Subject: Camera-guided focused ultrasound system for our clinics

We run body-contouring clinics and need 120 systems a year. The operator moves a hand-held ultrasound transducer from spot to spot on the abdomen. A camera above follows it, and a screen shows where to go next.

The treatment is fixed: 200 kHz, 17.5 W/cm², focused 14 mm under the skin. Neither skin nor contact face may pass 43 °C. Coupling oil gets everywhere, and everything is wiped with disinfectant. The transducer must weigh under 2.2 kg and have a resting place. Clinics will reorder it often.

Our treatment bed is 1,735 x 690 mm, with its rails 840 mm above the floor, linkage hanging to 750 mm, and 1,580 mm clear between the end legs. It comes without a mattress; please supply one. Your equipment may take 500 mm of floor behind the bed. Ceilings are 2.6 m, and we may not fix anything to them. The camera's aim must be adjustable by 12° each way across the bed, and stay where it is put.

Staff roll the stand aside for cleaning, so keep it under 180 kg without the bed. It must not tip when someone leans on it with 150 N at 1.5 m height, whichever way the castors point. Anything that sticks out must survive a 150 N push.

We supply a 17-inch monitor (3.8 kg, VESA 100) and a 260 x 130 x 22 mm keyboard. Mains is 100 to 230 V, with 900 W at most; IEC 60601-1 applies.

We aim at a works cost of 16,000 euros without the bed, and 80,000 euros for all tooling. We know you as a sheet-metal and machine shop with its own assembly room, and that your press brake folds 1.25 m at most.

# The design

**Under the bed, over the patient**

The camera has to look down on the middle of the bed, 345 mm in from its edge, from a stand that I can't fix to the ceiling. The obvious layout is a trolley behind the bed. The computer, transformer, generator and cooling need a cabinet about 550 mm deep, so that trolley breaks the 500 mm limit before any cable is plugged in. Its weight would also lie far behind the head. I put a low cabinet partly under the bed instead: 1,150 x 550 x 650 mm. Only 215 mm stands out behind, about 385 mm at the brake pedal of a castor turned back, and about 430 mm with the loop of the transducer's umbilical. It fits between the legs, which leave 1,580 mm, and the 100 mm left under the linkage takes a folded keyboard arm, whose hub ends at 729 mm. The tray on it reaches about 770 mm, so it has to be stowed and swung beside the linkage.

The mast rises just behind the bed. The load cases are a 150 N lean at 1.5 m, and 150 N on anything that sticks out. The lean gives the mast's foot 150 N x 1.3 m = 195 N m, and the same push on top of the head gives 300. A 60 x 3 mm steel tube would give 2.4 mm at the hand, and a camera that measures position shouldn't ride on that. An extruded 6063 section, 110 x 100 mm with 7 mm side walls, gives 0.4 mm. It also hides the cables and has four screw ports for M8 at both ends. At 1,775 mm each, 120 masts use 213 m a year, which is enough to justify a die.

The frame is welded from 40 x 4 mm box tube. The weakest direction is backward with the wheels trailing inward. On 100 mm plates, with the castors 80 mm further in, the stand would resist with 163 kg x 9.81 x 0.19 = 304 N m. That is enough for the lean, but 150 N on top of the raised head, at 2.31 m, makes 347. So plates 180 mm long set the front castors 30 mm ahead of the frame and the rear ones 70 mm behind it. With the centre of mass about 270 mm ahead of the rear wheel line, it takes 166 kg x 9.81 x 0.27 / 1.5 = 293 N to tip the stand. Half its weight on one castor turned outward, 814 N at 108 mm from the frame, bends the 10 mm plate to 48 MPa.

**Holding the camera's aim**

Boom and head weigh about 5.9 kg. Taken at the full 0.43 m, that is 25 N m on the tilt pivot, and 150 N on the hood's front edge adds 80. A friction joint like the ones I want for the arms holds about 4 N m, so it would drop the head. I use a lever and screw. The boom's tail reaches down into the mast, where an M8 lead screw draws a bronze cross nut 45 mm below the pivot. The screw sees 105 / 0.045 = 2.3 kN at worst. Its lead angle is 3°, so it locks itself, and the head's weight keeps the play on one side. One turn of the star knob gives 1.6°, and the edges of the mast cap's window stop the boom at 15° each way.

The boom is a bent 60 x 40 x 3 mm steel tube, at about 15 MPa. It carries a folded aluminium channel with camera, lamps and heat sinks. The hood round them could be injection moulded, but a tool that size would take much of the tooling money. Both halves are vacuum formed from 3 mm ABS over one tool, then routed differently. The lamp barrels are sawn from 124 mm tube.

**Arms that stay put**

Screen tilt, transducer cradle, keyboard arm and keyboard tray need the same thing: move by hand, then stay. They share one pivot, with a 20 mm stainless journal, two flanged plastic bushes, a keyed washer, a disc spring and a locknut. For the screen, 1,370 N x 0.12 x 12.5 mm on two faces is 4.1 N m, against 2.3 from the monitor's weight. The others run at 3.5 N m, so the cradle moves with 13 N. The monitor's swivel is a tongue in a fork, set to about 6 N m so that a push on the screen's lower edge tilts it before the arm swings.

Stops have to take the hand's push at the end of travel. The keyboard arm is worst: 150 N at 0.74 m on a pin at 19 mm radius is 5.8 kN. That bends the 6 mm pin to about 1,030 MPa, so the pins are hardened dowels. The same push downward, with the arm's own weight, makes 131 N m and 168 MPa in the journal.

The keyboard arm is a channel folded from 3 mm S355 with turned hubs welded in. The cradle arm has a cup that would waste a large block if milled, so it is sand cast in A356. A sintered nylon liner guides the transducer in.

**Sound to 14 mm, without heat or oil**

The transducer uses a bought piezoceramic bowl of 54 mm radius and 85 mm aperture. At 200 kHz a wave is 7.7 mm long in tissue, and the spot's width goes with 7.7 x 54 / 85 = 4.9 mm. A 60 mm aperture would make that 6.9 mm, with twice the area and so twice the power. The pressure peaks about 2 mm short of the centre of curvature, so I put that centre 16 mm beyond the face.

I plan on 67 W in bursts of 30%. If 70% becomes sound and 63% of that passes an 8 mm spot of 0.5 cm², the mean is 67 x 0.7 x 0.63 x 0.3 / 0.5 = 17.7 W/cm². The ceramic's loss is 67 x 0.3 x 0.3 = 6 W. A copper loop soldered to a brass ring carries it away in water. A nylon seat keeps the bowl's electrodes off the brass, and polyurethane poured into the hollow forms the contact face, with two temperature sensors flush in it.

The shells could be sintered like the liner, but they must keep oil out and are reordered often, so the repeat volume pays for moulds. They are moulded in PBT-GF30, shaped without slides to keep the tools cheap. An NBR gasket seals the seam.

**Cabinet, cables, assembly**

A bulkhead parts tank, pump and radiator from everything that carries mains. A tapped 1 kVA isolation transformer takes 100 to 230 V and feeds the computer and three supplies. The generator's output transformer leaves the bowl floating. Lost coolant flow, 41 °C at face or skin, lost contact or the stop button cuts the drive. The covers are laser-cut steel, flat or with two folds, and each has its own earth lead. The aluminium top's longest fold is 1,136 mm, within our press brake's 1.25 m.

Camera, lamp, monitor and panel leads run inside the mast. Those through boom and monitor arm have plugs of 7 mm at most, not drawn yet.

The frame is welded and coated first, then come castors, deck, bulkhead, mast and units, then head and arms. Front, rear and end covers drop 28 to 38 mm and come off singly with the top in place, one end cover only after the oil bottle's holder. Notches let the front and rear covers pass the castors' plates and pedals. The connector panel's upper screws lie behind the skirt, so there the top has to be raised, and the keyboard arm taken off first. The mattress is poured foam with air cells below and a coated cover.

**Check**

- Floor behind the bed, 500 mm: met, about 450 mm with the cradle swung fully back.
- Ceiling, 2.6 m: met. With the head fully up it is 2,000 + 470 sin 15° + 197 cos 15° = 2,310 mm.
- Aim, 12° each way: met, 15°.
- Stand, 180 kg: I set out with a budget of 150 kg; the pieces add up to about 166, without leads and hoses. Met on paper, as these weigh far less than the 14 kg left; to be weighed.
- Transducer, 2.2 kg: met on paper at 1.85 kg.
- Tipping at 150 N: about 293 N estimated, to be tested. The same push on top of the head, at 2.31 m when fully up, is 347 N m against 166 kg x 9.81 x 0.27 = 440 N m: met on paper, to be tested too.
- 150 N pushes: on paper the stop pins hold, since 60 HRC steel takes over 1,500 MPa, and so do the journals, with 168 against at least 190 for 303 stainless. The pins' seats in the softer collars and the arms' own sections are still to be worked out. The thin hood and the monitor's swivel are to be tested.
- Frequency, dose and depth: to be tested; the two efficiencies are assumptions.
- 43 °C: the drive cuts out at 41 °C, but both sensors lie beside the beam. How much warmer the face gets in its middle has to be worked out, then tested; if it is over 2 °C, the cut-out must be set lower.
- 900 W: to be tested. 550 W of supplies at 88% efficiency, plus 250 W for the computer, is 875 W before the transformer's losses, which can take it past the limit. But the drive gives 78 W at most and the monitor takes 30. Even if the amplifier draws twice what it gives and the 24 V supply is fully loaded, that is (156 + 150 + 30) / 0.88 + 250 = 632 W before those losses.
- Monitor and keyboard: met, with a VESA 100 plate and a tray that holds the keyboard.
- Resting place and mattress: met. Oil and disinfectant: seals, paint and, as alcohol can craze them, the ABS hood and acrylic window to be tested.
- IEC 60601-1: leakage and interlocks to be tested.
- Cost and tooling: not costed. Both have to be, against 16,000 and 80,000 euros, before release. Having no driven axes, one shared pivot, simple covers, a formed hood and moulds without slides serve them.

The weak spots are the stop pins, which have no room to grow, and the height. At 2.2 m the stand won't pass a 2 m door upright. Whether it has to is still to be asked of the clinics; if so, the mast must come off or get a joint.

design.py (build123d, millimetres) builds the pieces and their assembly, and ends with product, the parts list, where each made piece names the folder of its shop programs. Its other words: bodies: what moves as one, the first standing still; joins: how the copies of a body hold; joints: a tree, each at 0 in the pose drawn; stops: copies that meet at the end of a range; loops: pins that close a linkage; couples: gears, screws, belts and cables; cables: drawn only; order: each copy with the way it comes from, and how far; show: about six seconds of the product at work; along: threaded on before the wire is fixed; carries: the load of its use; yearly: how many are made in a year; spec: the ratings, loads, sizes and flows of such a product; drives: what moves each axis; tools: tool points with their payload. Part 1 of 5:

FILE: design.py
"""Camera-guided focused ultrasound system: cabinet, mast, lamp and camera head, monitor, cradle arm, keyboard arm and hand-held transducer."""
import math
from functools import cache

from build123d import *


UP = (Align.CENTER, Align.CENTER, Align.MIN)
DOWN = (Align.CENTER, Align.CENTER, Align.MAX)
PX, NX, PY, NY, PZ, NZ = (1, 0, 0), (-1, 0, 0), (0, 1, 0), (0, -1, 0), (0, 0, 1), (0, 0, -1)
PITCH = {3: 0.5, 4: 0.7, 5: 0.8, 6: 1, 8: 1.25, 10: 1.5, 20: 2.5}
CLEAR = {3: 3.4, 4: 4.5, 5: 5.5, 6: 6.6, 8: 9, 10: 11}
CORE = {3: 2.5, 4: 3.3, 5: 4.2, 6: 5, 8: 6.8, 10: 8.5}
SINK = 2.24  # head of an ISO 10642 screw over its thread
BOARD_T = 1.6
PRESS = 0.03  # a dowel's hole is reamed so much under size
BUSH_OVER, BUSH_WIDE = 0.08, 0.14  # a plastic bush is sold so much over its seat, and its bore so much over size: pressed in, it keeps 0.04 to 0.05 of that


def grid(dx, dy, x=0, y=0):
    """Four points at the corners of dx by dy, about (x, y)."""
    return [(x + i * dx / 2, y + j * dy / 2) for i in (-1, 1) for j in (-1, 1)]


def polar(r, *angles):
    return [(r * math.cos(math.radians(a)), r * math.sin(math.radians(a))) for a in angles]


def facing(point, way, x=None):
    """A place at point whose z points along way."""
    return Location(Plane(origin=point, x_dir=x, z_dir=way))


def on(points, z, way=PZ):
    """Places on the level z."""
    return [facing((x, y, z), way, PX) for x, y in points]


# ---- Cabinet
CAB_L, CAB_W, CAB_H = 1150, 550, 650
CAB_X, CAB_Y = 125, -155  # its middle, from the mast's axis
TOP_WALL, TOP_SKIRT, TOP_GAP = 3, 50, 0.5  # the gap lies between two flanges, at each corner
TUBE, TUBE_WALL, TUBE_R = 40, 4, 6  # tapped M4
FRAME_L, FRAME_W = 1000, 520
CASTOR_H, CASTOR_WHEEL, CASTOR_TRAIL = 128, 100, 38
CASTOR_PLATE, CASTOR_EDGE = (110, 180, 10), 50  # the castor's axis lies so far from the plate's outer end
CASTOR_HOLES = grid(80, 60)
CASTOR_BASE, CASTOR_TRACK, CASTOR_OUT = 846, 620, 40  # all castors stand outside the frame, the rear ones by so much more, against a push on mast or head
CASTORS = grid(CASTOR_BASE, CASTOR_TRACK, CAB_X, CAB_Y + CASTOR_OUT / 2)
LOW_Z = CASTOR_H + CASTOR_PLATE[2] + TUBE / 2  # axis of the lower rails
HIGH_Z = CAB_H - TOP_WALL - TUBE / 2  # axis of the upper rails
MID_Z = (LOW_Z + HIGH_Z) / 2
CROSS_L, UPRIGHT_L = FRAME_W - 2 * TUBE, HIGH_Z - LOW_Z - TUBE
CORNERS = grid(FRAME_L - TUBE, FRAME_W - TUBE, CAB_X, CAB_Y)
END_RAILS_X, MAST_RAILS_X = (CORNERS[0][0], CORNERS[3][0]), (-80, 80)
RAIL_HOLES, RAIL_TOP_HOLES, UPRIGHT_HOLES = (-430, -170, -110, 170), (-400, 0, 400), (-140, 140)
UPRIGHT_X, UPRIGHT_COLUMN, COVER_HOLE = (FRAME_L - TUBE) / 2, 10, 5.3  # the frame is drilled and tapped after welding
DECK_L, DECK_W, DECK_T = 914, 508, 4  # it slides in between the uprights
DECK_Z = LOW_Z + TUBE / 2 + DECK_T
RAIL_SCREWS = [(CAB_X + x, CAB_Y + s * (FRAME_W - TUBE) / 2) for x in RAIL_TOP_HOLES for s in (-1, 1)]
PANEL_T, PANEL_H, PANEL_GAP, PANEL_SPLIT = 1.5, 490, 2, -139
PANEL_END = UPRIGHT_X - PANEL_GAP / 2
RAIL_LEVELS = (LOW_Z - MID_Z, HIGH_Z - MID_Z)
REAR_SCREWS = [(u, RAIL_LEVELS[0]) for u in RAIL_HOLES[2:]] + [(UPRIGHT_X - UPRIGHT_COLUMN, v) for v in UPRIGHT_HOLES]
FRONT_SCREWS = [(u, RAIL_LEVELS[0]) for u in RAIL_HOLES[1::2]] + grid(2 * (UPRIGHT_X - UPRIGHT_COLUMN), 2 * UPRIGHT_HOLES[1])
COVER_DROP, CASTOR_NOTCH = 38, (150, 30)  # the notches let the front and rear panels drop past the castors' plates and pedals
PORT_SCREWS = [(u, v) for u in RAIL_HOLES[:2] for v in RAIL_LEVELS]
PANEL_STUD, PORT_STUD, END_STUD, TOP_STUD, STUD_D = (365, -130), (-435, -90), (150, -170), (400, 5), 4  # earth studs
PORT_T, INLET_AT, SOCKET_AT, SOCKET_D = 3, (-195, -130), (-385, 130), 32  # the inlet lies in the dry bay, the socket with its coolant in the wet one
INLET_CUT, INLET_SCREWS = (27.5, 47.5), (-20, 20)  # IEC 60320 C14 with switch and fuse
END_X, END_R, END_SHORT = 560, 2, 10  # an end cover stops lower behind the skirt, and so drops out above the castors
VENT, VENT_PITCH, VENT_COUNT, VENT_V = (70, 6), (90, 16), (4, 9), -70
FLOOR_T, FLOOR_GAP, FLOOR_LAP = 2, 2.5, 30  # a plate shuts each end between frame and cover; the gap drains it
# The bulkhead parts the wet bay (tank, pump, radiator, socket) from all that carries mains.
BULKHEAD_X, BULKHEAD_T, BULKHEAD_H, BULKHEAD_FLANGE, BULKHEAD_RELIEF = 446, 3, 422, 24, 12
BULKHEAD_FRONT, BULKHEAD_REAR = CAB_Y - DECK_W / 2, CAB_Y + FRAME_W / 2
BULKHEAD_LINE = BULKHEAD_X + 16  # of its screws
BULKHEAD_FEET, BULKHEAD_TIES = [(BULKHEAD_LINE, y) for y in (-365, -230, -90, 50)], [(CAB_X - BULKHEAD_LINE, v) for v in (-60, 170)]
BULKHEAD_WAYS, BULKHEAD_WAY = [(-62, 150), (-40, 398)], 24  # y and height above the deck
BULKHEAD_VENTS, BULKHEAD_VENTS_AT = (2, 18), (-300, 200)
HOLDER_Y, HOLDER_TOP, BOTTLE_HOLDER, BOTTLE_T, BOTTLE_EAR = -160, 626, (58, 80, 130), 2, 22  # for the coupling oil
BOTTLE_SCREWS, CLINCH_D = [(s * 53, -10) for s in (-1, 1)], 5.4
DRAINS, DRAIN_D = [(500, -385), (500, -200), (500, -70), (520, 75)], 8

# ---- Power, generator and cooling
COMPUTER_XY, COMPUTER = (-215, -170), (180, 380, 340)
COMPUTER_SCREWS = grid(200, 300)
TRANSFORMER_XY, TRANSFORMER_D, TRANSFORMER_H = (0, -225), 190, 95
LIMITER_XY, LIMITER, LIMITER_SCREWS = (0, -360), (84, 50, 35), [(-53, 0), (53, 0)]
EARTH_XY, BONDS = (420, 30), [(490, -358), (-260, 45), (560, 48), (572, 26), (-318, -358), TOP_STUD, (380, 30)]  # to the six covers and the mast
POWER_T, POWER_W, POWER_H, POWER_FOOT = 4, 300, 380, 56
POWER_FEET, POWER_DOWELS = [(u, 44) for u in (-130, 0, 130)], [(u, 44) for u in (-100, 100)]  # clear of the supplies, for a straight driver
DECK_DOWEL = 4
SUPPLIES = {48: ((215, 115, 30), (20, 310), (150, 50), 4), 24: ((159, 97, 30), (60, 185), (117, 77), 3), 12: ((99, 82, 30), (-92, 185), (74, 62), 3)}  # volts: case, place, holes, thread
TERMINAL_PITCH = 9.5
SAFETY, SAFETY_UV, STANDOFF_H, STANDOFF_D = (170, 100), (50, 72), 8, 4.2
SAFETY_HOLES = [(x, y) for x in (-80, 0, 80) for y in (-45, 45)]
SAFETY_PORTS = {"24 V": (-62, 42), "48 V": (-42, 41), "amplifier": (-20, 41), "panel": (23, 43), "computer": (57, 43),
                "lamps": (-62, -43), "pump": (-44, -43), "fans": (-22, -43), "flow": (12, -43), "gate": (25, -43), "echo": (41, -43), "trigger": (61, -43)}
PULSER_XY, PULSER, PULSER_SCREWS = (230, 50), (110, 70, 26), [(-62, 0), (62, 0)]
FILTER_UV, FILTER_HOLES = (-95, 72), [(0, -42), (0, 42)]
GEN_XY, GEN_L, GEN_W, GEN_H, GEN_T, GEN_FOOT = (280, -265), 260, 176, 108, 2, 114
GEN_SCREWS = grid(210, 208)
GEN_BOARD, GEN_BOARD_Y = (200, 110), 15.4
GEN_BOARD_HOLES = [(x, y) for x in (-94, 0, 94) for y in (-49, 49)]
GEN_PORTS = {"48 V": (-91, 24), "gate": (-92, 4), "computer": (-92, -20), "output": (84, 33)}
GEN_FAN_YZ, GROMMET_YZ, GROMMET_HOLE = (-38, 60), (48, 70), 25
FIN_FACE_Y, FIN_L, FIN_H, FIN_DEPTH, FIN_BASE = -40, 180, 80, 44, 6
FIN_SCREWS = [(x, FIN_FACE_Y - 24) for x in (-70, 70)]
FETS_X, FET_Z, FET_LEAD_Y, FET_PITCH = (-20, 20), 42, -37.4, 5.45  # TO-247
FANS = {120: (105, 115.6, 42), 80: (71.5, 76.4, 35)}  # side: hole pitch, duct, hub
FAN_T = 25
COOLER_T, COOLER_W, COOLER_H, COOLER_V, COOLER_FOOT = 2, 140, 196, 130, 52
COOLER_FEET, COOLER_DOWELS = [(u, -40) for u in (-45, 45)], [(u, -40) for u in (-25, 25)]  # clear of the fan, for a straight driver
PUMP_XY, PUMP_SCREWS = (522, -125), [(-36, 0), (36, 0)]
TANK_XY, TANK_FOOT_YAW = (527, -15), -45
TANK_SCREWS = polar(62, TANK_FOOT_YAW, TANK_FOOT_YAW + 180)

# ---- Mast
MAST_W, MAST_D, MAST_SIDE, MAST_FACE = 110, 100, 80, 88
MAST_CROWN, MAST_WALL, MAST_INSIDE = 7, 7, 82
MAST_PORTS, PORT_BOSS = grid(88, 60), 16
FOOT, SOCKET_T, FOOT_T = 200, 12, 15
FOOT_BOLTS, FOOT_DOWELS, FOOT_DOWEL = [(x, y) for x in (-76, 76) for y in (-72, 0, 72)], [(0, -76), (0, 76)], 8
SOCKET_Z = LOW_Z + TUBE / 2
MAST_Z, MAST_TOP = SOCKET_Z + SOCKET_T + FOOT_T, 1980
SEAT_Y = -46  # flats on the crown, for control panel and knob plate
ENTRY_Z, ENTRY_D = 270, 40  # cable entry
CONTROL_Z, CONTROL = 1665, (66, 134, 3)
CONTROL_SCREWS = grid(50, 86, 0, -3)
CONTROLS = {"stop": ((0, 36), 16.2, 30), "dimmer": ((-23, -10), 7.2, 20), "lamp": ((23, -10), 8.2, 16), "start": ((0, -46), 12.2, 20)}  # place, hole in the panel, room in the mast
STOP_TRAVEL, START_TRAVEL = 4, 1.5
CARD_Z, CARD_HOLDER, CARD_SCREWS = 1495, (47, 52, 3), grid(0, 32, 20)[:2]
CARD_SLOT, CARD_RAIL, CARD_LIP, CARD_RIBS, CARD_FOOT = 2, 3, (7, 1.5), (3, 10), 28  # it holds the card with the transducer's data
COLLAR_RIM, COLLAR_T, MAST_GAP = 16, 4, 3

# ---- Head tilt
CAP_H, CAP_FLOOR, CAP_GAP, CAP_SINK, CAP_CORNER = 35, 8, 62.4, 9, 4.5
PIVOT_Z, PIVOT_D, PIVOT_SET_X = 2000, 10, 43
HEAD_TILT, LEVER = 15, 45
NUT_TRAVEL = LEVER * math.tan(math.radians(HEAD_TILT))
KNOB_Z = PIVOT_Z - LEVER
KNOB_PLATE, KNOB_PLATE_Z, KNOB_ROOM = (66, 64, 5), 1946, 18
KNOB_SCREWS = [(x, 26) for x in (-26, -13, 13, 26)]
NUT_D, NUT_L, NUT_SLOT, NUT_MOUTH = 18, 92, 2, 10  # the mast's walls keep the nut central, and its countersinks lead the screw in
NUT_SLOT_Z = 0.2 - LEVER - NUT_SLOT / 2
KNOB_PIN_Z, SET_COLLAR_Z, SET_COLLAR = 10, -10.3, (8, 16, 8)  # DIN 705
BOOM_W, BOOM_D, BOOM_WALL, BOOM_CORNER = 60, 40, 3, 5
BOOM_TAIL, BOOM_RISE, BOOM_R, BOOM_BUSH_D, BOOM_BUSH_L, SCREW_WAY = 66, 25, 120, 16, 62, 22
CAP_WINDOW = 2 * (BOOM_D / 2 / math.cos(math.radians(HEAD_TILT)) + (PIVOT_Z - MAST_TOP) * math.tan(math.radians(HEAD_TILT)))

# ---- Head
HEAD_Y, HEAD_Z = -430, 2125  # axis of the barrels
CHASSIS_L, CHASSIS_W, CHASSIS_T, CHASSIS_LOW, CHASSIS_HIGH, CHASSIS_WAY = 544, 76, 4, -30, 20, 12
BOOM_AXIS = PIVOT_Z + BOOM_RISE + BOOM_R - HEAD_Z  # above the barrels' axis
FLANGE_T, FLANGE_WAY, FLANGE_BOLTS = 8, (28, 32), grid(43, 22, 0, BOOM_AXIS)
BOOM_END = -HEAD_Y - CHASSIS_W / 2 - FLANGE_T
BOOM_TIES, BOOM_TIE_D = [(0, -24), (15 - BOOM_END, BOOM_RISE + BOOM_R)], 6.5  # y and z, inside mast and hood: for the fixture's screws, and then for cable ties
SHELL_SCREW_Z, HOOD_SCREW_X, HOOD_SEAT, BARREL_SCREW_X, BARREL_SEAT = 13, 66, 79, 263, 53
# z, half width, half width of the front, half depth, half depth of the side
HOOD = [(-78, 145, 122, 100, 70), (-58, 141, 120, 100, 70), (-33, 131, 115, 97, 71), (-10, 118, 108, 92, 71), (15, 105, 99, 84, 68), (40, 94, 89, 72, 59), (60, 85, 80, 57, 45), (78, 77, 72, 33, 22)]
SKIRT = [(-134, 145, 140, 70, 60), HOOD[0]]
HOOD_TOP, HOOD_BOTTOM, HOOD_WALL, HOOD_EDGE, DRAFT, HOOD_TRIM = 75, -130, 3, 8, 3, 12
HOOD_POST_D, HOOD_POST_FLANGE, HOOD_WELL, HOOD_GLUE, HOOD_GAP = 11, (22, 2.5), 8, 0.1, 0.4  # the gap lies between the two trimmed halves
HOOD_VENT, HOOD_VENTS, HOOD_VENTS_Z = (30, 8), (14, 10), -35
ARCH_Z, ARCH_W, REAR_EDGE_Z, TONGUE = -95, 276, -108, (94, -118)
SEAM_W, SEAM_DEPTH = 1, 0.8  # the joint line between hood and skirt
BARREL_D, BARREL_WALL, BARREL_FROM, BARREL_TO, BARREL_END, BARREL_WELL = 124, 2, 77.5, 277, 283, 7.6
BAND, BAND_X, BAND_ANGLE, BAND_DEPTH = (135, 46, 10), 153.5, 36, 53
WINDOW, WINDOW_X, WINDOW_Z = (96, 66, 8), 173, -48
STRIP_T, DIFFUSER_T, PANE_GAP, PANE_RIM = 3, 3, 0.2, 4  # a pane is glued behind its window by this rim
LAMP_BOARD, LAMP_HOLES, LAMP_PORT = (100, 50), [(-32, 0), (32, 0)], (-44, 0)  # lamps
LAMP_SINK = (100, 60, 25, 7)
RING_BOARD, RING_HOLES, RING_POST, LENS_WAY = (139, 119, 91, 66), grid(128, 44), 50, 40  # half sizes, as for the hood
RING_Z = CHASSIS_LOW - RING_POST
RING_PORTS, RING_OUTLET, RING_LED_R = [(-46, 0), (46, 0)], 9, 58
HEAD_WINDOW, HEAD_WINDOW_T, HEAD_WINDOW_POST, HEAD_WINDOW_WAY = (141, 123, 87, 66), 3, 10, 35  # half sizes; it fits round the lens, which so sees no glare from it
CAMERA, CAMERA_Z, CAMERA_SCREWS, BRACKET_T = 40, -22, grid(20, 16, 0, 2), 3
CAMERA_FEET = [(42, -14), (42, 14)]

# ---- Friction pivot, shared by four joints
JOURNAL_D, JOURNAL_FIT, JOURNAL_L, STUB_END = 20, 19.95, 38.5, 56
COLLAR_D, COLLAR_H, PLUG_D, PLUG_L, PLUG_PIN = 48, 18, 35, 30, 15
BUSH_D, BUSH_T, HUB_L, HUB_H, HUB_ROOM = 23, 1.5, 36, 57, 36
STUD_L, STUD_THREAD, STUD_HOLE = 62, 20, 20.5
CLOCK_R, CLOCK_SEAT = 17, 10  # a dowel clocks each stud on the frame and takes the stop's torque
STOP_R, STOP_D, STOP_SLOT, STOP_DEPTH, STOP_SEAT = 19, 6, 6.4, 6, 14  # 150 N at the mouse plate: 5.8 kN, 1030 MPa in the hardened pin
WASHER_D, WASHER_BORE, WASHER_T = 30, 10.5, 2.5
KEY_PIN_R, KEY_PIN_D, KEY_PIN_SEAT = 7.3, 2.5, 7.5  # keys the washer, so that the hub can't turn the nut
SPRING, TILT_SPRING = (1.1, 1.3), (1.1, 1.25)  # thick, and high as fitted: 1150 N for 3.5 N m; 1370 N for 4.1 N m against the monitor's 2.3
FORK_SPRING = (1.1, 1.21)

# ---- Monitor
ARM_Z, ARM_PIVOT_X, ARM_POSE, ARM_SWING, SCREEN_TILT = 1580, -114, 5, 60, 20
ARM_PLATE, ARM_PLATE_SCREWS, ARM_WAY = (66, 106, 6), grid(30, 88), 24
FORK_D, FORK_BORE, FORK_BACK, FORK_END, FORK_GAP = 62, 40, -53, 30, (-14, 14.2)
CONE_ANGLE, CONE_BLEND, KNUCKLE_GAP = 16, 30, 0.5  # root and arm have one outline: a ball about the swivel, and a cone that leaves it
FORK_FLOOR, SOCKET_FLOOR, SOCKET_R, SOCKET_CORNER = -16, -32, 28.8, 6  # the ball's room in the root
PRESSURE_D, PRESSURE_H, SHOULDER_D, SHOULDER_L, SHOULDER_HEAD = 21, 7, 10, 40, (16, 4)  # the disc springs press the ring on the upper bush
TAKE_UP = 2.5  # the shoulder stays so far off its seat: the screw sets the friction, and takes up tolerance and wear
RING_PIN_D, RING_PIN_L, RING_PIN_SEAT, RING_KEYWAY = 4, 8, 4, 4.1  # keys the ring, so that the arm can't turn the screw
FORK_SCREWS = polar(25.5, 45, 135, 225, 315)
FORK_STOP_R, FORK_STOP_L, FORK_STOP_Z = 16, 18, -8
ARM_D, ARM_L, ARM_HOLLOW, TONGUE_T, TONGUE_SEAT, FLANGE_ROOM = 45, 200, 40, 27, 26, 19  # the bushes' flanges lie half sunk in the tongue
ARM_CABLE_Y, ARM_CABLE_D, ARM_EXIT_X, ARM_EXIT_D = -13, 11, 140, 16
ARM_GROOVE_R, ARM_GROOVE_H, ARM_GROOVE_TOOL = 10.5, 8, 63  # the cables swing in this groove
BLOCK, BLOCK_SCREWS = 54, grid(38, 36)
VESA, VESA_PLATE = grid(100, 100), (118, 118, 4)  # VESA 100
MONITOR, MONITOR_DROP, SCREEN = (375, 330, 46), 17, (338, 270)

# ---- Support arm
POST_X, POST_D, POST_TOP, CRADLE_SWING = 96, 45, 1388, 90
POST_Z = HIGH_Z + TUBE / 2
POST_L = POST_TOP - POST_Z - 2 * COLLAR_H
CRADLE_REACH, CRADLE_H, CRADLE_HUB, CRADLE_BEAM, CRADLE_BOW, CRADLE_WALL, CRADLE_RECESS, CRADLE_DRAFT = 275, 61, 66, 44, 22, 6, 4, 1.5
CUP_D, CUP_FLATS, CUP_BORE, CUP_TAPER, CUP_DROP, CUP_FLOOR = 158, 149, 134, 5, 5, 1  # the vise grips the flats
NOTCHES = [(-100, 84, 4), (80, 54, 30)]  # heading, width and flare, for the transducer's nose and cable boss
NOTCH_Z, NOTCH_RIM, LINER_BORE = 22, 8, 127
FUNNEL_D, FUNNEL_H = 139.5, 18  # leads in a transducer that is set down 10 aside

# ---- Keyboard arm
KEY_Y, KEY_COLLAR, KEY_POSE, KEY_RANGE, KEY_L = -340, 23, 210, (-20, 130), 520  # its outer half lies under the tray
KEY_HUB_D, KEY_T, KEY_BEND, KEY_FLOOR, KEY_RELIEF = 50, 3, 4.5, 32, 8  # the floor stops so far from each hub's axis
KEY_SLOTS, KEY_SLOT = (3, 130), (100, 22)  # in the floor
KEY_GROMMET, KEY_GROMMET_D = (30, KEY_Y + 30), 24  # the keyboard's lead enters the cabinet here, with its USB-A plug
CLOCK_DOWELS = [(POST_X, -CLOCK_R), (POST_X, KEY_Y + CLOCK_R)]
KEY_SLOPE, KEY_WINDOW = (45, 265), [(48, 13), (212, 13), (212, 26), (48, 45)]
KEY_HOLES, KEY_HOLE_D = [(265 + 65 * k, 20) for k in range(4)], 12
TRAY_POSE, TRAY_RANGE, TRAY, TRAY_T = 196, (-100, 40), (304, 145, 26), 3
TRAY_SCREWS, TRAY_THREAD = polar(15, 60, 180, 300), 9
CHEEK_T, CHEEK_LAP, CHEEK_ARCH, CHEEK_HEEL, CHEEK_CORNER, CHEEK_EDGE = 28, 6, (27, 39, 42), 24, 9, 8  # the arch's height in front, in the middle and behind
CHEEK_X, CHEEK_THREAD, LIP_SCREW_Z, LIP_SCREWS_X = 138, 11, 17, (-10, 10)
KEYBOARD, MOUSE_PLATE, MOUSE_X = (260, 130, 22), (140, 132), 160
KEY_STOP, KEY_PLAY, LEAD_NOTCH = (60, 16, 8), 0.3, (12, 12)  # the keyboard lies between this stop and the rear lip, with its ends under the cheeks
KEYBOARD_Y = -KEY_STOP[2] / 2

# ---- Transducer: z = 0 is the contact face, +x the cable boss
PROBE_XYZ, PROBE_POSE, PARK_SWING = (-14, HEAD_Y, 1088), 68, -60
PROBE_D, PROBE_WALL, PROBE_FLOOR, SEAM_Z, SHOULDER_Z, DOME_Z, GRIP_Z, PROBE_H = 124, 2.5, (2, 5), 28, 63, 72, 117, 136
BOSS, SHELL_DRAFT = [(44, 24.5), (76, 22.6), (97, 16)], 1  # x and radius
# z, inner face, outer face, width, corner. The near upright runs on down the body as a rib, which swells to the nose; both flare into the rim.
RIB_LOW = [(5, 44, 64, 26, 9), (11, 44, 72, 29, 12), (19, 44, 76, 31, 13), (SEAM_Z + 1, 44, 78, 32, 14)]
RIB = [(SEAM_Z - 1, 44, 78, 32, 14), (38, 44.5, 75, 31.5, 13), (48, 45, 70.2, 31, 10.5), (60, 45.5, 65.5, 30.4, 8), (75, 46.5, 62.4, 29.6, 6.7), (90, 47.5, 60.8, 28.8, 5.8),
       (105, 48.5, 59.5, 28, 5)]
UPRIGHT = [(32, 44.5, 67, 32, 9), *RIB[3:]]
FLARE = [RIB[-1], (109, 47.6, 62.2, 30, 5.5), (113, 46, 65, 34, 6), (119, 42.5, 68, 47, 8), (126, 36, 71, 78, 10)]
FLARE_Z, RIB_BLEND, GASKET_T, GASKET_GAP = FLARE[0][0], 3, 1.5, 1.2  # the screw bosses meet, and leave the gasket this gap
SHELL_SCREWS, SHELL_SEAT_Z, RIM_SCREWS, RIM_SEAT_Z = [(-69, 0), (71, -14), (71, 14)], 22, grid(108, 16), FLARE_Z + 3
INSERT_D, INSERT_L, RIM_GRIP, RIM_CORE = 4, 6, 8.5, 4  # heat-set inserts M3; an upright is cored between its two, so far from its middle
FOCUS, BOWL_R, BOWL_T, APERTURE, CROWN_D = 14, 54, 10, 85, 26
FOCAL_SHIFT = 2  # the pressure peaks so far short of the bowl's centre of curvature
BOWL_CENTRE = FOCUS + FOCAL_SHIFT
BOWL_ANGLE = math.degrees(math.asin(APERTURE / 2 / BOWL_R))
CROWN_Z = math.sqrt(BOWL_R**2 - (CROWN_D / 2) ** 2) - BOWL_CENTRE
HOLDER_H, ECHO_D, RETURN_R, RETURN_D = 13, 11, 9.3, 2.5  # the return lead passes the holder, to the bowl's hollow face
SENSOR_D, SENSOR_H, SENSOR_R, SENSOR_LOBE, SENSOR_WAY_Z = 4.7, 8, 34, 13, 11  # both temperature sensors lie flush in the face, just outside the beam
SENSORS = polar(SENSOR_R, 90, 270)
CARRIER_D, CARRIER_NECK, CARRIER_BORE, CARRIER_LEDGE, CARRIER_TOP = 115, 108, 104, 20, 32
SEAT_DROP, SEAT_BORE = 1.5, 101.4  # a nylon seat keeps the bowl's rim and both its electrodes off the brass
FACE_LIP, CARRIER_RIBS = 2, (45, 135, 225, 315)  # the lip dams the resin; the ribs centre the ring
LOOP_D, LOOP_BEND, LOOP_STRAIGHT, LOOP_Y, LOOP_END = 3, 8, 6, 5, 78  # hoses 4 x 2.5 are pushed over its ends and crimped
PROBE_BOARD_D, PROBE_BOARD_Z, PROBE_BOARD_HOLES = 66, 59, polar(27, 60, 180, 300)
PROBE_PORTS = {"umbilical": (0, 27), "drive": (102, 24), "bowl": (138, 24), "sensors": (226, 27), "trigger": (260, 27)}  # heading and radius on the board, whose parts face down
ECHO_PORT = (-25, 20)
TRIGGER_X, TRIGGER_Z, TRIGGER_LEAN, TRIGGER_D, WELL_D, WELL_PLUG = -65.3, 62, 14, 8, 6.2, 6
RIM_STEP, RIM_STEP_Z, RIM_PARTING, RIM_PAD, RIM_LEDGE, BEZEL = 1.2, 123, 133, (42, 5), 1.5, 2
DISC_D, DISC_T, DISC_Z, TARGET, TARGET_RELIEF = 119.4, 3, 132, (20, 72, 98), 1  # the camera finds the raised pip and ring

BED_XY, BED_YAW, BED, BED_Z, BED_RAIL, BED_CORNER, BED_LEG = (133, -440), 3, (1734, 690), 842, 38, 190, 70
MATTRESS_H, PHANTOM, LEG_HOLE_Z = 89, (520, 330), 690
BED_LEGS = grid(BED[0] - BED_LEG - 8, BED[1] - BED_LEG - 8)
MATTRESS, MATTRESS_X, MATTRESS_CORNER, MATTRESS_EDGES = (1764, 700), -12, 70, (40, 46)  # its lower and upper edge
TICKING_T, TICKING_HEM = 1, 2
AIR_CELL, AIR_CELLS, AIR_CELL_PITCH, AIR_CELL_DRAFT = (100, 50, 20), (13, 4), 124, 5  # side, depth and corner; they soften and air the core from below
BED_TOP = BED_Z + BED_RAIL + MATTRESS_H - TICKING_T
# Under the mattress, from the rails' underside
BED_RAIL_W, BEARER_H, BEARER_W, BEARER_Y, BED_CROSSES, LINK_Y = 40, 18, 30, 135, (-672, -60, 230), -265
SECTION_W, SECTION_TUBE, SLAT, SEAT, SECTION_END, SECTION_GAP = 550, 20, (60, 6, 100), (-130, 290), 795, 6  # a slat's width, thickness and pitch
BED_PIN, BED_PIN_L, LUG_T = 10, 80, 5
ACTUATOR_EYE, ACTUATOR_SLOPE, ACTUATOR_L, ACTUATOR_TUBE, ACTUATOR_ROD, EYE = (288, -35), 4.5, 345, (30, 322), 20, (24, 14)
ACTUATOR_CASE = [(16, 8, 34, 44), (50, -2, 56, 64), (110, -9, 62, 70), (178, -10, 52, 66), (190, -8, 42, 54)]  # x, middle, height, width
STAY_PINS, STAY_W, STAY_PIN = [(-672, -10), (-660, -80), (-738, 6)], 16, 6  # on the frame, at the knee, on the backrest


# ---- Features

def holes(places, d, depth):
    with Locations(*places):
        Cylinder(d / 2, depth, align=DOWN, mode=Mode.SUBTRACT)


def tapped(places, d, depth):
    """Blind threads, drilled three pitches deeper."""
    holes(places, d, depth)
    holes(places, CORE[d], depth + 3 * PITCH[d])


def reamed(places, d, depth):
    holes(places, d, depth)
    holes(places, round(d - 0.2, 1), depth + 1.5)


def countersunk(places, d, depth):
    holes(places, CLEAR[d], depth)
    with Locations(*places):
        Cone(CLEAR[d] / 2, SINK * d / 2, (SINK * d - CLEAR[d]) / 2, align=DOWN, mode=Mode.SUBTRACT)


def bosses(places, d, height):
    with Locations(*places):
        Cylinder(d / 2, height, align=UP)


def turn(profile, mode=Mode.ADD):
    """Revolves (radius, z) about z."""
    with BuildSketch(Plane.XZ, mode=Mode.PRIVATE) as section:
        Polygon(*profile, align=None)
    revolve(section.sketch, Axis.Z, mode=mode)


def plate(size, corner=2, at=(0, 0, 0), mode=Mode.ADD):
    with BuildSketch(Plane(origin=at), mode=Mode.PRIVATE) as outline:
        RectangleRounded(size[0], size[1], corner)
    extrude(outline.sketch, size[2], mode=mode)


def folded(plane, points, t, r):
    """Section of a sheet folded square, from its middle line and inside radius."""
    line = [Vector(*p) for p in points]
    sides = [(b - a).normalized().rotate(Axis.Z, 90) * (t / 2) for a, b in zip(line, line[1:])]
    mitres = [sides[0], *(a + b for a, b in zip(sides, sides[1:])), sides[-1]]
    with BuildSketch(plane, mode=Mode.PRIVATE) as section:
        Polygon(*[p - m for p, m in zip(line, mitres)], *[p + m for p, m in zip(line, mitres)][::-1], align=None)
        for p, m, a, b in zip(line[1:], mitres[1:], sides, sides[1:]):
            inward = m if a.cross(b).Z > 0 else -m
            fillet(section.vertices().sort_by_distance(p + inward)[0], r)
            fillet(section.vertices().sort_by_distance(p - inward)[0], r + t)
    return section.sketch


def stop_slot(z, start, sweep, depth, radius=STOP_R):
    with BuildSketch(Plane.XY.offset(z), mode=Mode.PRIVATE) as slot:
        SlotArc(CenterArc((0, 0), radius, start, sweep), STOP_SLOT)
    extrude(slot.sketch, depth, dir=PZ, mode=Mode.SUBTRACT)


def hub_bore(z=0, x=0, room=True):
    """Seat of a friction pivot's two bushes, and the room for its nut."""
    r = BUSH_D / 2
    with BuildPart(mode=Mode.PRIVATE) as bore:
        turn([(0, 0), (r + 0.5, 0), (r, 0.5), (r, HUB_L - 0.5), (r + 0.5, HUB_L), *([(HUB_ROOM / 2, HUB_L), (HUB_ROOM / 2, HUB_H), (0, HUB_H)] if room else [(0, HUB_L)])])
    with Locations((x, 0, z)):
        add(bore.part, mode=Mode.SUBTRACT)


def box_tube(length):
    """Frame tube along x."""
    with BuildSketch(Plane.YZ, mode=Mode.PRIVATE) as section:
        RectangleRounded(TUBE, TUBE, TUBE_R)
        RectangleRounded(TUBE - 2 * TUBE_WALL, TUBE - 2 * TUBE_WALL, TUBE_R - TUBE_WALL, mode=Mode.SUBTRACT)
    extrude(section.sketch, length / 2, both=True)


def flat(place, points):
    """Where points of a place's xy plane lie in the product's."""
    return [tuple((place * Pos(*p)).position)[:2] for p in points]


# ---- Places

FRONT_AT = facing((CAB_X, CAB_Y - FRAME_W / 2, MID_Z), NY, PX)
REAR_AT = facing((CAB_X, CAB_Y + FRAME_W / 2, MID_Z), PY, NX)
ENDS_AT = [Pos(CAB_X, CAB_Y, MID_Z) * Rot(0, 0, a) for a in (0, 180)]
POWER_AT = facing((290, -117, DECK_Z), PY, NX)
SAFETY_AT = POWER_AT * Pos(*SAFETY_UV, STANDOFF_H - POWER_T)
GEN_AT = Pos(*GEN_XY, DECK_Z)
GEN_BOARD_AT = GEN_AT * Pos(0, GEN_BOARD_Y, STANDOFF_H)
GEN_FAN_AT = GEN_AT * facing((GEN_L / 2 - GEN_T, *GEN_FAN_YZ), NX, PY)
COOLER_AT = facing((575, -255, DECK_Z), PX, PY)
COOLER_FAN_AT = COOLER_AT * facing((0, COOLER_V, -COOLER_T), NZ, PX)
COMPUTER_AT, PUMP_AT, TANK_AT, PULSER_AT, LIMITER_AT = (Pos(*xy, DECK_Z) for xy in (COMPUTER_XY, PUMP_XY, TANK_XY, PULSER_XY, LIMITER_XY))
BULKHEAD_WAYS_AT = [facing((BULKHEAD_X + BULKHEAD_T, y, DECK_Z + z), PX, PY) for y, z in BULKHEAD_WAYS]
CONTROL_AT = facing((0, SEAT_Y, CONTROL_Z), NY, PX)
KNOB_PLATE_AT = facing((0, SEAT_Y, KNOB_PLATE_Z), NY, PX)
KNOB_AT = facing((0, SEAT_Y - KNOB_PLATE[2] - 1, KNOB_Z), NY, PX)
CARD_AT = facing((MAST_W / 2, -20, CARD_Z), PX, PY)
TOP_AT = Pos(CAB_X, CAB_Y, CAB_H - TOP_SKIRT)
BOTTLE_AT = facing((CAB_X + CAB_L / 2, HOLDER_Y, HOLDER_TOP), PX, PY)
HEAD_AT = Pos(0, HEAD_Y, HEAD_Z)
SIDES_AT = [HEAD_AT * Rot(0, 0, a) for a in (0, 180)]
FLANGE_AT = HEAD_AT * facing((0, CHASSIS_W / 2, 0), PY, NX)
BANDS_AT = [facing((BAND_X, s * y, z), (0, s * y, z), PX) for y, z in polar(BAND_DEPTH, BAND_ANGLE) for s in (-1, 1)]
WINDOW_AT = facing((WINDOW_X, 0, WINDOW_Z), NZ, PX)
BARREL_PANES = [(band, BAND) for band in BANDS_AT] + [(WINDOW_AT, WINDOW)]
LAMPS_AT = [side * facing((WINDOW_X, 0, CHASSIS_LOW), NZ, PX) for side in SIDES_AT]
RING_AT = HEAD_AT * facing((0, 0, RING_Z), NZ, PX)
HEAD_WINDOW_AT = RING_AT * Pos(0, 0, BOARD_T + HEAD_WINDOW_POST)
CAMERA_SIDE = facing((CAMERA / 2, 0, 0), PX, PY)
ARM_PLATE_AT = facing((-MAST_W / 2, 0, ARM_Z), NX, NY)
FORK_AT = Pos(ARM_PIVOT_X, 0, ARM_Z) * Rot(0, 0, 180)
ARM_AT = FORK_AT * Rot(0, 0, ARM_POSE)
TILT_AT = ARM_AT * facing((ARM_L + COLLAR_H, 0, 0), PX, NZ)
BLOCK_FACE = facing((0, BLOCK / 2, HUB_H / 2), PY, NZ)
VESA_AT = TILT_AT * Pos(0, 0, BUSH_T) * BLOCK_FACE
MONITOR_AT = VESA_AT * Pos(0, 0, VESA_PLATE[2])
POST_TOP_AT = Pos(POST_X, 0, POST_TOP)
CRADLE_AT = POST_TOP_AT * Pos(0, 0, BUSH_T - CRADLE_RECESS)
KEY_ROOT_AT = Pos(POST_X, KEY_Y, POST_Z + KEY_COLLAR) * Rot(0, 0, KEY_POSE)
KEY_ARM_AT = KEY_ROOT_AT * Pos(0, 0, BUSH_T)
TRAY_AT = KEY_ARM_AT * Pos(KEY_L, 0, HUB_L + BUSH_T + COLLAR_H) * Rot(0, 0, TRAY_POSE - KEY_POSE)
TRAY_PIVOT_AT = TRAY_AT * Pos(0, 0, -COLLAR_H) * Rot(180, 0, 0)
KEY_STOP_AT = TRAY_AT * facing((0, TRAY[1] / 2 - TRAY_T, LIP_SCREW_Z), NY, PX)
PIVOTS_AT = [TILT_AT, POST_TOP_AT, KEY_ROOT_AT, TRAY_PIVOT_AT]
PROBE_AT = Pos(*PROBE_XYZ) * Rot(0, 0, PROBE_POSE)
GLAND_AT = PROBE_AT * facing((BOSS[-1][0], 0, SEAM_Z), PX, PY)
TRIGGER_AT = Pos(TRIGGER_X, 0, TRIGGER_Z) * Rot(0, TRIGGER_LEAN - 90, 0)  # in the transducer
PROBE_BOARD_AT = Pos(0, 0, PROBE_BOARD_Z + BOARD_T) * Rot(180, 0, 0)  # in the transducer
BED_AT = Pos(*BED_XY, 0) * Rot(0, 0, BED_YAW)
RAILS_AT = BED_AT * Pos(0, 0, BED_Z)
MATTRESS_AT = RAILS_AT * Pos(MATTRESS_X, 0, BED_RAIL)
DECK_TAPS = {
    "computer": flat(COMPUTER_AT, COMPUTER_SCREWS), "generator": flat(GEN_AT, GEN_SCREWS), "pump": flat(PUMP_AT, PUMP_SCREWS), "tank": flat(TANK_AT, TANK_SCREWS),
    "power": flat(POWER_AT, [(u, 0, w) for u, w in POWER_FEET]), "cooler": flat(COOLER_AT, [(u, 0, w) for u, w in COOLER_FEET]), "bonds": BONDS,
    "pulser": flat(PULSER_AT, PULSER_SCREWS), "limiter": flat(LIMITER_AT, LIMITER_SCREWS), "bulkhead": BULKHEAD_FEET}
DECK_DOWELS = flat(POWER_AT, [(u, 0, w) for u, w in POWER_DOWELS]) + flat(COOLER_AT, [(u, 0, w) for u, w in COOLER_DOWELS])


# ---- Cabinet

def make_long_rail():
    with BuildPart() as rail:
        box_tube(FRAME_L)
        holes([facing((x, -TUBE / 2, 0), NY) for x in RAIL_HOLES], 4, TUBE / 2)
        holes(on([(x, 0) for x in RAIL_TOP_HOLES], TUBE / 2), 4, TUBE / 2)
    return rail.part


def make_cross_rail():
    with BuildPart() as rail:
        box_tube(CROSS_L)
    return rail.part


POST_RAIL_STUDS = [(y - CAB_Y, 0) for y in (0, KEY_Y)]
POST_RAIL_DOWELS = [(y - CAB_Y, 0) for _, y in CLOCK_DOWELS]
UPRIGHT_TAPS = [(x, s * UPRIGHT_COLUMN) for x in UPRIGHT_HOLES for s in (-1, 1)]


def make_post_rail():
    """Solid, since the studs' nuts clamp it."""
    with BuildPart() as rail:
        Box(CROSS_L, TUBE, TUBE)
        holes(on(POST_RAIL_STUDS, TUBE / 2), STUD_HOLE, TUBE)
        holes(on(POST_RAIL_DOWELS, TUBE / 2), STOP_D - PRESS, CLOCK_SEAT + 1.5)
    return rail.part


def make_upright():
    with BuildPart() as upright:
        box_tube(UPRIGHT_L)
        holes(on(UPRIGHT_TAPS, TUBE / 2), 4, TUBE / 2)
    return upright.part


def make_castor_plate():
    """The origin lies on the castor's axis; +y points away from the frame."""
    with BuildPart() as pad:
        plate(CASTOR_PLATE, 5, (0, CASTOR_EDGE - CASTOR_PLATE[1] / 2, 0))
        holes(on(CASTOR_HOLES, CASTOR_PLATE[2]), 8, CASTOR_PLATE[2])
    return pad.part


def make_socket_plate():
    with BuildPart() as socket:
        plate((FOOT - 12, FOOT - 12, SOCKET_T), 6)
        holes(on(FOOT_BOLTS, SOCKET_T), 10, SOCKET_T)
        holes(on(FOOT_DOWELS, SOCKET_T), FOOT_DOWEL - PRESS, SOCKET_T)
    return socket.part


def make_deck():
    with BuildPart() as deck:
        with BuildSketch():
            with Locations((CAB_X, CAB_Y)):
                RectangleRounded(DECK_L, DECK_W, 4)
            RectangleRounded(FOOT + 10, FOOT + 10, 4, mode=Mode.SUBTRACT)
        extrude(amount=DECK_T)
        holes(on(RAIL_SCREWS, DECK_T), COVER_HOLE, DECK_T)
        holes(on(sum(DECK_TAPS.values(), []), DECK_T), 4, DECK_T)
        holes(on([EARTH_XY], DECK_T), 5, DECK_T)
        holes(on(DECK_DOWELS, DECK_T), DECK_DOWEL - PRESS, DECK_T)
        holes(on(DRAINS, DECK_T), DRAIN_D, DECK_T)
        holes(on([TRANSFORMER_XY], DECK_T), CLEAR[8], DECK_T)
        holes(on(flat(GEN_AT, FIN_SCREWS), DECK_T), 12, DECK_T)  # room for the heat sink's screws
    return deck.part


def make_floor_plate():
    """x = 0 is the cabinet's middle; the tongue lies on the cross rail, between the uprights."""
    end = END_X - PANEL_T / 2 - FLOOR_GAP
    with BuildPart() as floor:
        with BuildSketch() as outline:
            with Locations((end, 0)):
                RectangleRounded(end - FRAME_L / 2 - FLOOR_GAP, FRAME_W - 2 * FLOOR_GAP, END_R, align=(Align.MAX, Align.CENTER))
            with Locations((FRAME_L / 2 - FLOOR_LAP, 0)):
                Rectangle(FLOOR_LAP + 2 * FLOOR_GAP, CROSS_L - 2 * FLOOR_GAP, align=(Align.MIN, Align.CENTER))
        extrude(outline.sketch, FLOOR_T)
    return floor.part


BULKHEAD_TIES_AT = [facing((CAB_X - u, BULKHEAD_REAR, MID_Z - DECK_Z + v), PY) for u, v in BULKHEAD_TIES]


def make_bulkhead():
    """z = 0 is the deck; foot and rear flange are folded toward the wet bay."""
    t, x, tip = BULKHEAD_T, BULKHEAD_X + BULKHEAD_T / 2, BULKHEAD_X + BULKHEAD_FLANGE
    with BuildPart() as bulkhead:
        extrude(folded(Plane.XZ.offset(-BULKHEAD_FRONT), [(x, BULKHEAD_H), (x, t / 2), (tip, t / 2)], t, t), BULKHEAD_REAR - BULKHEAD_FRONT - BULKHEAD_RELIEF, dir=PY)
        extrude(folded(Plane.XY.offset(BULKHEAD_RELIEF), [(x, BULKHEAD_FRONT), (x, BULKHEAD_REAR - t / 2), (tip, BULKHEAD_REAR - t / 2)], t, t), BULKHEAD_H - BULKHEAD_RELIEF, dir=PZ)
        holes(on(BULKHEAD_FEET, t), COVER_HOLE, t)
        holes(BULKHEAD_TIES_AT, 4, t)
        with BuildSketch(Plane.YZ.offset(BULKHEAD_X)):  # the air passes in front, far from the terminals
            with Locations(BULKHEAD_VENTS_AT):
                with GridLocations(*VENT_PITCH, *BULKHEAD_VENTS):
                    SlotOverall(*VENT)
            with Locations(*BULKHEAD_WAYS):
                Circle(BULKHEAD_WAY / 2)
        extrude(amount=t, mode=Mode.SUBTRACT)
    return bulkhead.part


def side_panel(start, end, t, screws, stud):
    plate((end - start, PANEL_H, t), 2, ((start + end) / 2, 0, 0))
    holes(on(screws, t), COVER_HOLE, t)
    holes(on([stud], t), STUD_D, t)


def make_front_panel():
    with BuildPart() as panel:
        side_panel(-PANEL_END, PANEL_END, PANEL_T, FRONT_SCREWS, PANEL_STUD)
        for end in (-PANEL_END, PANEL_END):
            plate((2 * CASTOR_NOTCH[0], 2 * CASTOR_NOTCH[1], PANEL_T), 3, (end, -PANEL_H / 2, 0), Mode.SUBTRACT)
    return panel.part


def make_rear_panel():
    with BuildPart() as panel:
        side_panel(PANEL_SPLIT + PANEL_GAP, PANEL_END, PANEL_T, REAR_SCREWS, PANEL_STUD)
        plate((2 * CASTOR_NOTCH[0], 2 * CASTOR_NOTCH[1], PANEL_T), 3, (PANEL_END, -PANEL_H / 2, 0), Mode.SUBTRACT)
    return panel.part


def make_connector_panel():
    with BuildPart() as panel:
        side_panel(-PANEL_END, PANEL_SPLIT, PORT_T, PORT_SCREWS + BULKHEAD_TIES, PORT_STUD)
        plate((*INLET_CUT, PORT_T), 1.5, (*INLET_AT, 0), Mode.SUBTRACT)
        holes(on([(INLET_AT[0] + u, INLET_AT[1]) for u in INLET_SCREWS], PORT_T), 3, PORT_T)
        holes(on([SOCKET_AT], PORT_T), SOCKET_D + 0.4, PORT_T)
    return panel.part


END_SCREWS = [facing((UPRIGHT_X + UPRIGHT_COLUMN, s * (FRAME_W / 2 + PANEL_T), z), (0, s, 0)) for s in (-1, 1) for z in UPRIGHT_HOLES]
END_STUD_AT = facing((END_X + PANEL_T / 2, *END_STUD), PX)


def make_end_cover():
    y = (FRAME_W + PANEL_T) / 2
    with BuildPart() as cover:
        extrude(folded(Plane.XY.offset(-PANEL_H / 2), [(PANEL_END + PANEL_GAP, -y), (END_X, -y), (END_X, y), (PANEL_END + PANEL_GAP, y)], PANEL_T, END_R), PANEL_H - END_SHORT, dir=PZ)
        with BuildSketch(Plane.YZ.offset(END_X)):
            with Locations((0, VENT_V)):
                with GridLocations(*VENT_PITCH, *VENT_COUNT):
                    SlotOverall(*VENT)
        extrude(amount=PANEL_T, both=True, mode=Mode.SUBTRACT)
        holes(END_SCREWS, COVER_HOLE, PANEL_T)
        holes([END_STUD_AT], STUD_D, PANEL_T)
    return cover.part


TOP_MAST = (-CAB_X, -CAB_Y)
TOP_POSTS = [(POST_X - CAB_X, y - CAB_Y) for y in (0, KEY_Y)]
TOP_HOLES, TOP_EARTH, TOP_LEAD = (flat(TOP_AT.inverse(), points) for points in (RAIL_SCREWS, [TOP_STUD], [KEY_GROMMET]))


def make_top_cover():
    """A tray folded square; z = 0 is its rim. The long flanges run on, and close the corners."""
    t, x, y, z, bend = TOP_WALL, (CAB_L - TOP_WALL) / 2, (CAB_W - TOP_WALL) / 2, TOP_SKIRT - TOP_WALL / 2, 2 * TOP_WALL + 1
    with BuildPart() as cover:
        extrude(folded(Plane.YZ, [(-y, 0), (-y, z), (y, z), (y, 0)], t, t), CAB_L / 2 - bend, both=True)
        extrude(folded(Plane.XZ, [(-x, 0), (-x, z), (x, z), (x, 0)], t, t), CAB_W / 2 - bend, both=True)
        with Locations((0, -y), (0, y)):
            Box(CAB_L, t, TOP_SKIRT - bend, align=UP)
        with Locations((-x, 0), (x, 0)):
            Box(t, CAB_W - 2 * (t + TOP_GAP), TOP_SKIRT - bend, align=UP)
        plate((MAST_W + 2 * MAST_GAP, MAST_D + 2 * MAST_GAP, TOP_SKIRT), 8, (*TOP_MAST, 0), Mode.SUBTRACT)
        for points, d in ((TOP_POSTS, COLLAR_D + 2), (TOP_HOLES, COVER_HOLE), (TOP_EARTH, STUD_D), (TOP_LEAD, KEY_GROMMET_D)):
            holes(on(points, TOP_SKIRT), d, t)
        holes([TOP_AT.inverse() * BOTTLE_AT * Pos(*p) for p in BOTTLE_SCREWS], CLINCH_D, t)
    return cover.part


def make_bottle_holder():
    """Its ears lie on z = 0, and its top edge on y = 0."""
    (out, width, height), t = BOTTLE_HOLDER, BOTTLE_T
    x, ear = (width - t) / 2, width / 2 + BOTTLE_EAR
    with BuildPart() as holder:
        extrude(folded(Plane.XZ, [(-ear, t / 2), (-x, t / 2), (-x, out - t / 2), (x, out - t / 2), (x, t / 2), (ear, t / 2)], t, t), height - 3 * t, dir=NY)
        fillet(holder.edges().filter_by(Axis.Z).filter_by(lambda edge: abs(edge.center().X) > ear - 1), 5)
        extrude(folded(Plane.YZ, [(0, out - t / 2), (t / 2 - height, out - t / 2), (t / 2 - height, 2 * t)], t, t), width / 2 - 3 * t, both=True)
        holes(on(BOTTLE_SCREWS, t), CLEAR[4], t)
    return holder.part

def make_mast_collar():
    with BuildPart() as collar:
        plate((MAST_W + 2 * COLLAR_RIM, MAST_D + 2 * COLLAR_RIM, COLLAR_T), COLLAR_RIM)
        extrude(mast_outline(0.5), COLLAR_T, mode=Mode.SUBTRACT)
    return collar.part


def make_power_panel():
    with BuildPart() as panel:
        extrude(folded(Plane.YZ, [(POWER_T / 2, POWER_FOOT), (POWER_T / 2, -POWER_T / 2), (POWER_H, -POWER_T / 2)], POWER_T, POWER_T), POWER_W / 2, both=True)
        holes([facing((u, POWER_T, w), PY) for u, w in POWER_FEET], CLEAR[4], POWER_T)
        holes([facing((u, POWER_T, w), PY) for u, w in POWER_DOWELS], DECK_DOWEL + 0.3, POWER_T)
        for _, place, pattern, d in SUPPLIES.values():
            holes(on(grid(*pattern, *place), 0), CLEAR[d], POWER_T)
        holes(on(flat(Pos(*SAFETY_UV), SAFETY_HOLES), 0), STANDOFF_D, POWER_T)
        holes(on(flat(Pos(*FILTER_UV), FILTER_HOLES), 0), 4, POWER_T)
    return panel.part


def make_generator_tray():
    x = (GEN_L - GEN_T) / 2
    pitch, duct, _ = FANS[80]
    with BuildPart() as tray:
        extrude(folded(Plane.XZ, [(-x, GEN_H), (-x, GEN_T / 2), (x, GEN_T / 2), (x, GEN_H)], GEN_T, GEN_T), GEN_W / 2, both=True)
        plate((GEN_L - 20, 2 * GEN_FOOT, GEN_T))
        holes(on(GEN_SCREWS, GEN_T), CLEAR[4], GEN_T)
        holes(on(FIN_SCREWS, GEN_T), CLEAR[4], GEN_T)
        holes(on(flat(Pos(0, GEN_BOARD_Y), GEN_BOARD_HOLES), GEN_T), STANDOFF_D, GEN_T)
        holes([facing((GEN_L / 2, *GROMMET_YZ), PX)], GROMMET_HOLE, GEN_L)
        holes([facing((GEN_L / 2, *GEN_FAN_YZ), PX)], duct, GEN_T)
        holes([facing((GEN_L / 2, *p), PX) for p in grid(pitch, pitch, *GEN_FAN_YZ)], CLEAR[4], GEN_T)
        with BuildSketch(Plane.YZ.offset(-GEN_L / 2)):  # air inlet
            with Locations(GEN_FAN_YZ):
                with GridLocations(0, 10, 1, 8):
                    SlotOverall(76, 5)
        extrude(amount=GEN_T, mode=Mode.SUBTRACT)
    return tray.part


def make_generator_hood():
    y, low, high = GEN_W / 2 + 1 + GEN_T / 2, 1.5 * GEN_T, GEN_H + 4
    with BuildPart() as hood:
        extrude(folded(Plane.YZ, [(-GEN_FOOT, low), (-y, low), (-y, high), (y, high), (y, low), (GEN_FOOT, low)], GEN_T, GEN_T), GEN_L / 2, both=True)
        holes(on(GEN_SCREWS, 2 * GEN_T), CLEAR[4], GEN_T)
    return hood.part


def make_cooler_bracket():
    pitch, duct, _ = FANS[120]
    with BuildPart() as bracket:
        extrude(folded(Plane.YZ, [(COOLER_T / 2, -COOLER_FOOT), (COOLER_T / 2, -COOLER_T / 2), (COOLER_H, -COOLER_T / 2)], COOLER_T, COOLER_T), COOLER_W / 2, both=True)
        holes([facing((u, COOLER_T, w), PY) for u, w in COOLER_FEET], CLEAR[4], COOLER_T)
        holes([facing((u, COOLER_T, w), PY) for u, w in COOLER_DOWELS], DECK_DOWEL + 0.3, COOLER_T)
        holes(on([(0, COOLER_V)], 0), duct, COOLER_T)
        holes(on(grid(pitch, pitch, 0, COOLER_V), 0), CLEAR[4], COOLER_T)
    return bracket.part


def bare_board(size, screws):
    plate((*size, BOARD_T))
    holes(on(screws, BOARD_T), 3.2, BOARD_T)


def make_safety_board():
    with BuildPart() as board:
        bare_board(SAFETY, SAFETY_HOLES)
    return board.part


def make_generator_board():
    with BuildPart() as board:
        bare_board(GEN_BOARD, GEN_BOARD_HOLES)
        holes(on([(x + k * FET_PITCH, FET_LEAD_Y - GEN_BOARD_Y) for x in FETS_X for k in (-1, 0, 1)], BOARD_T), 1.5, BOARD_T)
    return board.part


# ---- Mast

def mast_outline(gap=0):
    """Crowned faces between two narrow strips."""
    edge = MAST_D / 2 - MAST_CROWN
    with BuildSketch() as outline:
        with BuildLine():
            ThreePointArc((-MAST_FACE / 2, -edge), (0, -MAST_D / 2), (MAST_FACE / 2, -edge))
            Line((MAST_FACE / 2, -edge), (MAST_FACE / 2, edge))
            ThreePointArc((MAST_FACE / 2, edge), (0, MAST_D / 2), (-MAST_FACE / 2, edge))
            Line((-MAST_FACE / 2, edge), (-MAST_FACE / 2, -edge))
        make_face()
        RectangleRounded(MAST_W, MAST_SIDE, 4)
        fillet([v for v in outline.vertices() if abs(abs(v.X) - MAST_FACE / 2) < 0.1], 1.2)
        if gap:
            offset(amount=gap)
    return outline.sketch


def mast_section():
    with BuildSketch() as room:
        Rectangle(MAST_W - 2 * MAST_WALL, MAST_PORTS[3][1] * 2)
        Rectangle(MAST_PORTS[3][0] * 2 - PORT_BOSS + 2, MAST_INSIDE)
        with Locations(*MAST_PORTS):
            Circle(PORT_BOSS / 2, mode=Mode.SUBTRACT)
        fillet(room.vertices(), 2)
    with BuildSketch() as section:
        add(mast_outline())
        add(room.sketch, mode=Mode.SUBTRACT)
        with Locations(*MAST_PORTS):
            Circle(CORE[8] / 2, mode=Mode.SUBTRACT)  # screw ports
    return section.sketch


MAST_THREAD = 24
MAST_SEATS = [(CONTROL_Z, CONTROL[1] + 1), (KNOB_PLATE_Z, KNOB_PLATE[1] + 1)]


def make_mast():
    """z is the height above the floor."""
    wall = MAST_D / 2 - MAST_INSIDE / 2 + 1
    with BuildPart() as mast:
        with Locations((0, 0, MAST_Z)):
            add(extrude(mast_section(), MAST_TOP - MAST_Z, mode=Mode.PRIVATE))
        holes(on(MAST_PORTS, MAST_TOP) + on(MAST_PORTS, MAST_Z, NZ), 8, MAST_THREAD)
        for z, height in MAST_SEATS:
            with Locations(facing((0, SEAT_Y, z), NY, PX)):
                Box(MAST_W, height, 10, align=UP, mode=Mode.SUBTRACT)
        for place, _, room in CONTROLS.values():
            holes([CONTROL_AT * Pos(*place)], room, wall)
        holes([CONTROL_AT * Pos(*p) for p in CONTROL_SCREWS] + [KNOB_PLATE_AT * Pos(*p) for p in KNOB_SCREWS], 4, wall)
        holes([facing((0, SEAT_Y, KNOB_Z), NY)], KNOB_ROOM, wall)
        holes([facing((0, -MAST_D / 2, ENTRY_Z), NY)], ENTRY_D, wall)
        holes([ARM_PLATE_AT * Pos(*p) for p in ARM_PLATE_SCREWS], 5, MAST_WALL)
        holes([ARM_PLATE_AT], ARM_WAY, MAST_WALL)
        holes([CARD_AT * Pos(*p) for p in CARD_SCREWS], 3, MAST_WALL)
    return mast.part


def make_mast_foot():
    with BuildPart() as foot:
        plate((FOOT, FOOT, FOOT_T), 8)
        holes(on(FOOT_BOLTS, FOOT_T), CLEAR[10], FOOT_T)
        holes(on(FOOT_DOWELS, FOOT_T), FOOT_DOWEL + 0.1, FOOT_T)
        countersunk(on(MAST_PORTS, 0, NZ), 8, FOOT_T)
    return foot.part


def cap_outline():
    """The mast's crowns, run out to its sides."""
    radius = (MAST_FACE**2 / 4 + MAST_CROWN**2) / (2 * MAST_CROWN)
    with BuildSketch() as outline:
        Rectangle(MAST_W, MAST_D + 2)
        for side in (-1, 1):
            with Locations((0, side * (radius - MAST_D / 2))):
                Circle(radius, mode=Mode.INTERSECT)
        fillet([v for v in outline.vertices() if abs(v.X) > MAST_FACE / 2], 4)
    return outline.sketch


def make_mast_cap():
    with BuildPart() as cap:
        extrude(cap_outline(), CAP_H)
        with Locations((0, 0, CAP_FLOOR)):
            Box(CAP_GAP, 2 * MAST_D, CAP_H, align=UP, mode=Mode.SUBTRACT)
        plate((CAP_GAP, CAP_WINDOW, CAP_FLOOR), CAP_CORNER, mode=Mode.SUBTRACT)  # its edges stop the boom
        holes(on(MAST_PORTS, CAP_H), CLEAR[8], CAP_H)
        holes(on(MAST_PORTS, CAP_H), 15, CAP_SINK)
        holes([facing((MAST_W / 2, 0, PIVOT_Z - MAST_TOP), PX)], PIVOT_D, MAST_W)
        holes(on([(PIVOT_SET_X, 0)], CAP_H), 5, CAP_H - PIVOT_Z + MAST_TOP)
    return cap.part


def make_control_panel():
    with BuildPart() as panel:
        plate(CONTROL)
        holes(on(CONTROL_SCREWS, CONTROL[2]), CLEAR[4], CONTROL[2])
        for place, hole, _ in CONTROLS.values():
            holes(on([place], CONTROL[2]), hole, CONTROL[2])
    return panel.part


def make_knob_plate():
    with BuildPart() as seat:
        plate(KNOB_PLATE)
        holes(on(KNOB_SCREWS, KNOB_PLATE[2]), CLEAR[4], KNOB_PLATE[2])
        holes(on([(0, KNOB_Z - KNOB_PLATE_Z)], KNOB_PLATE[2]), 10, KNOB_PLATE[2])
    return seat.part
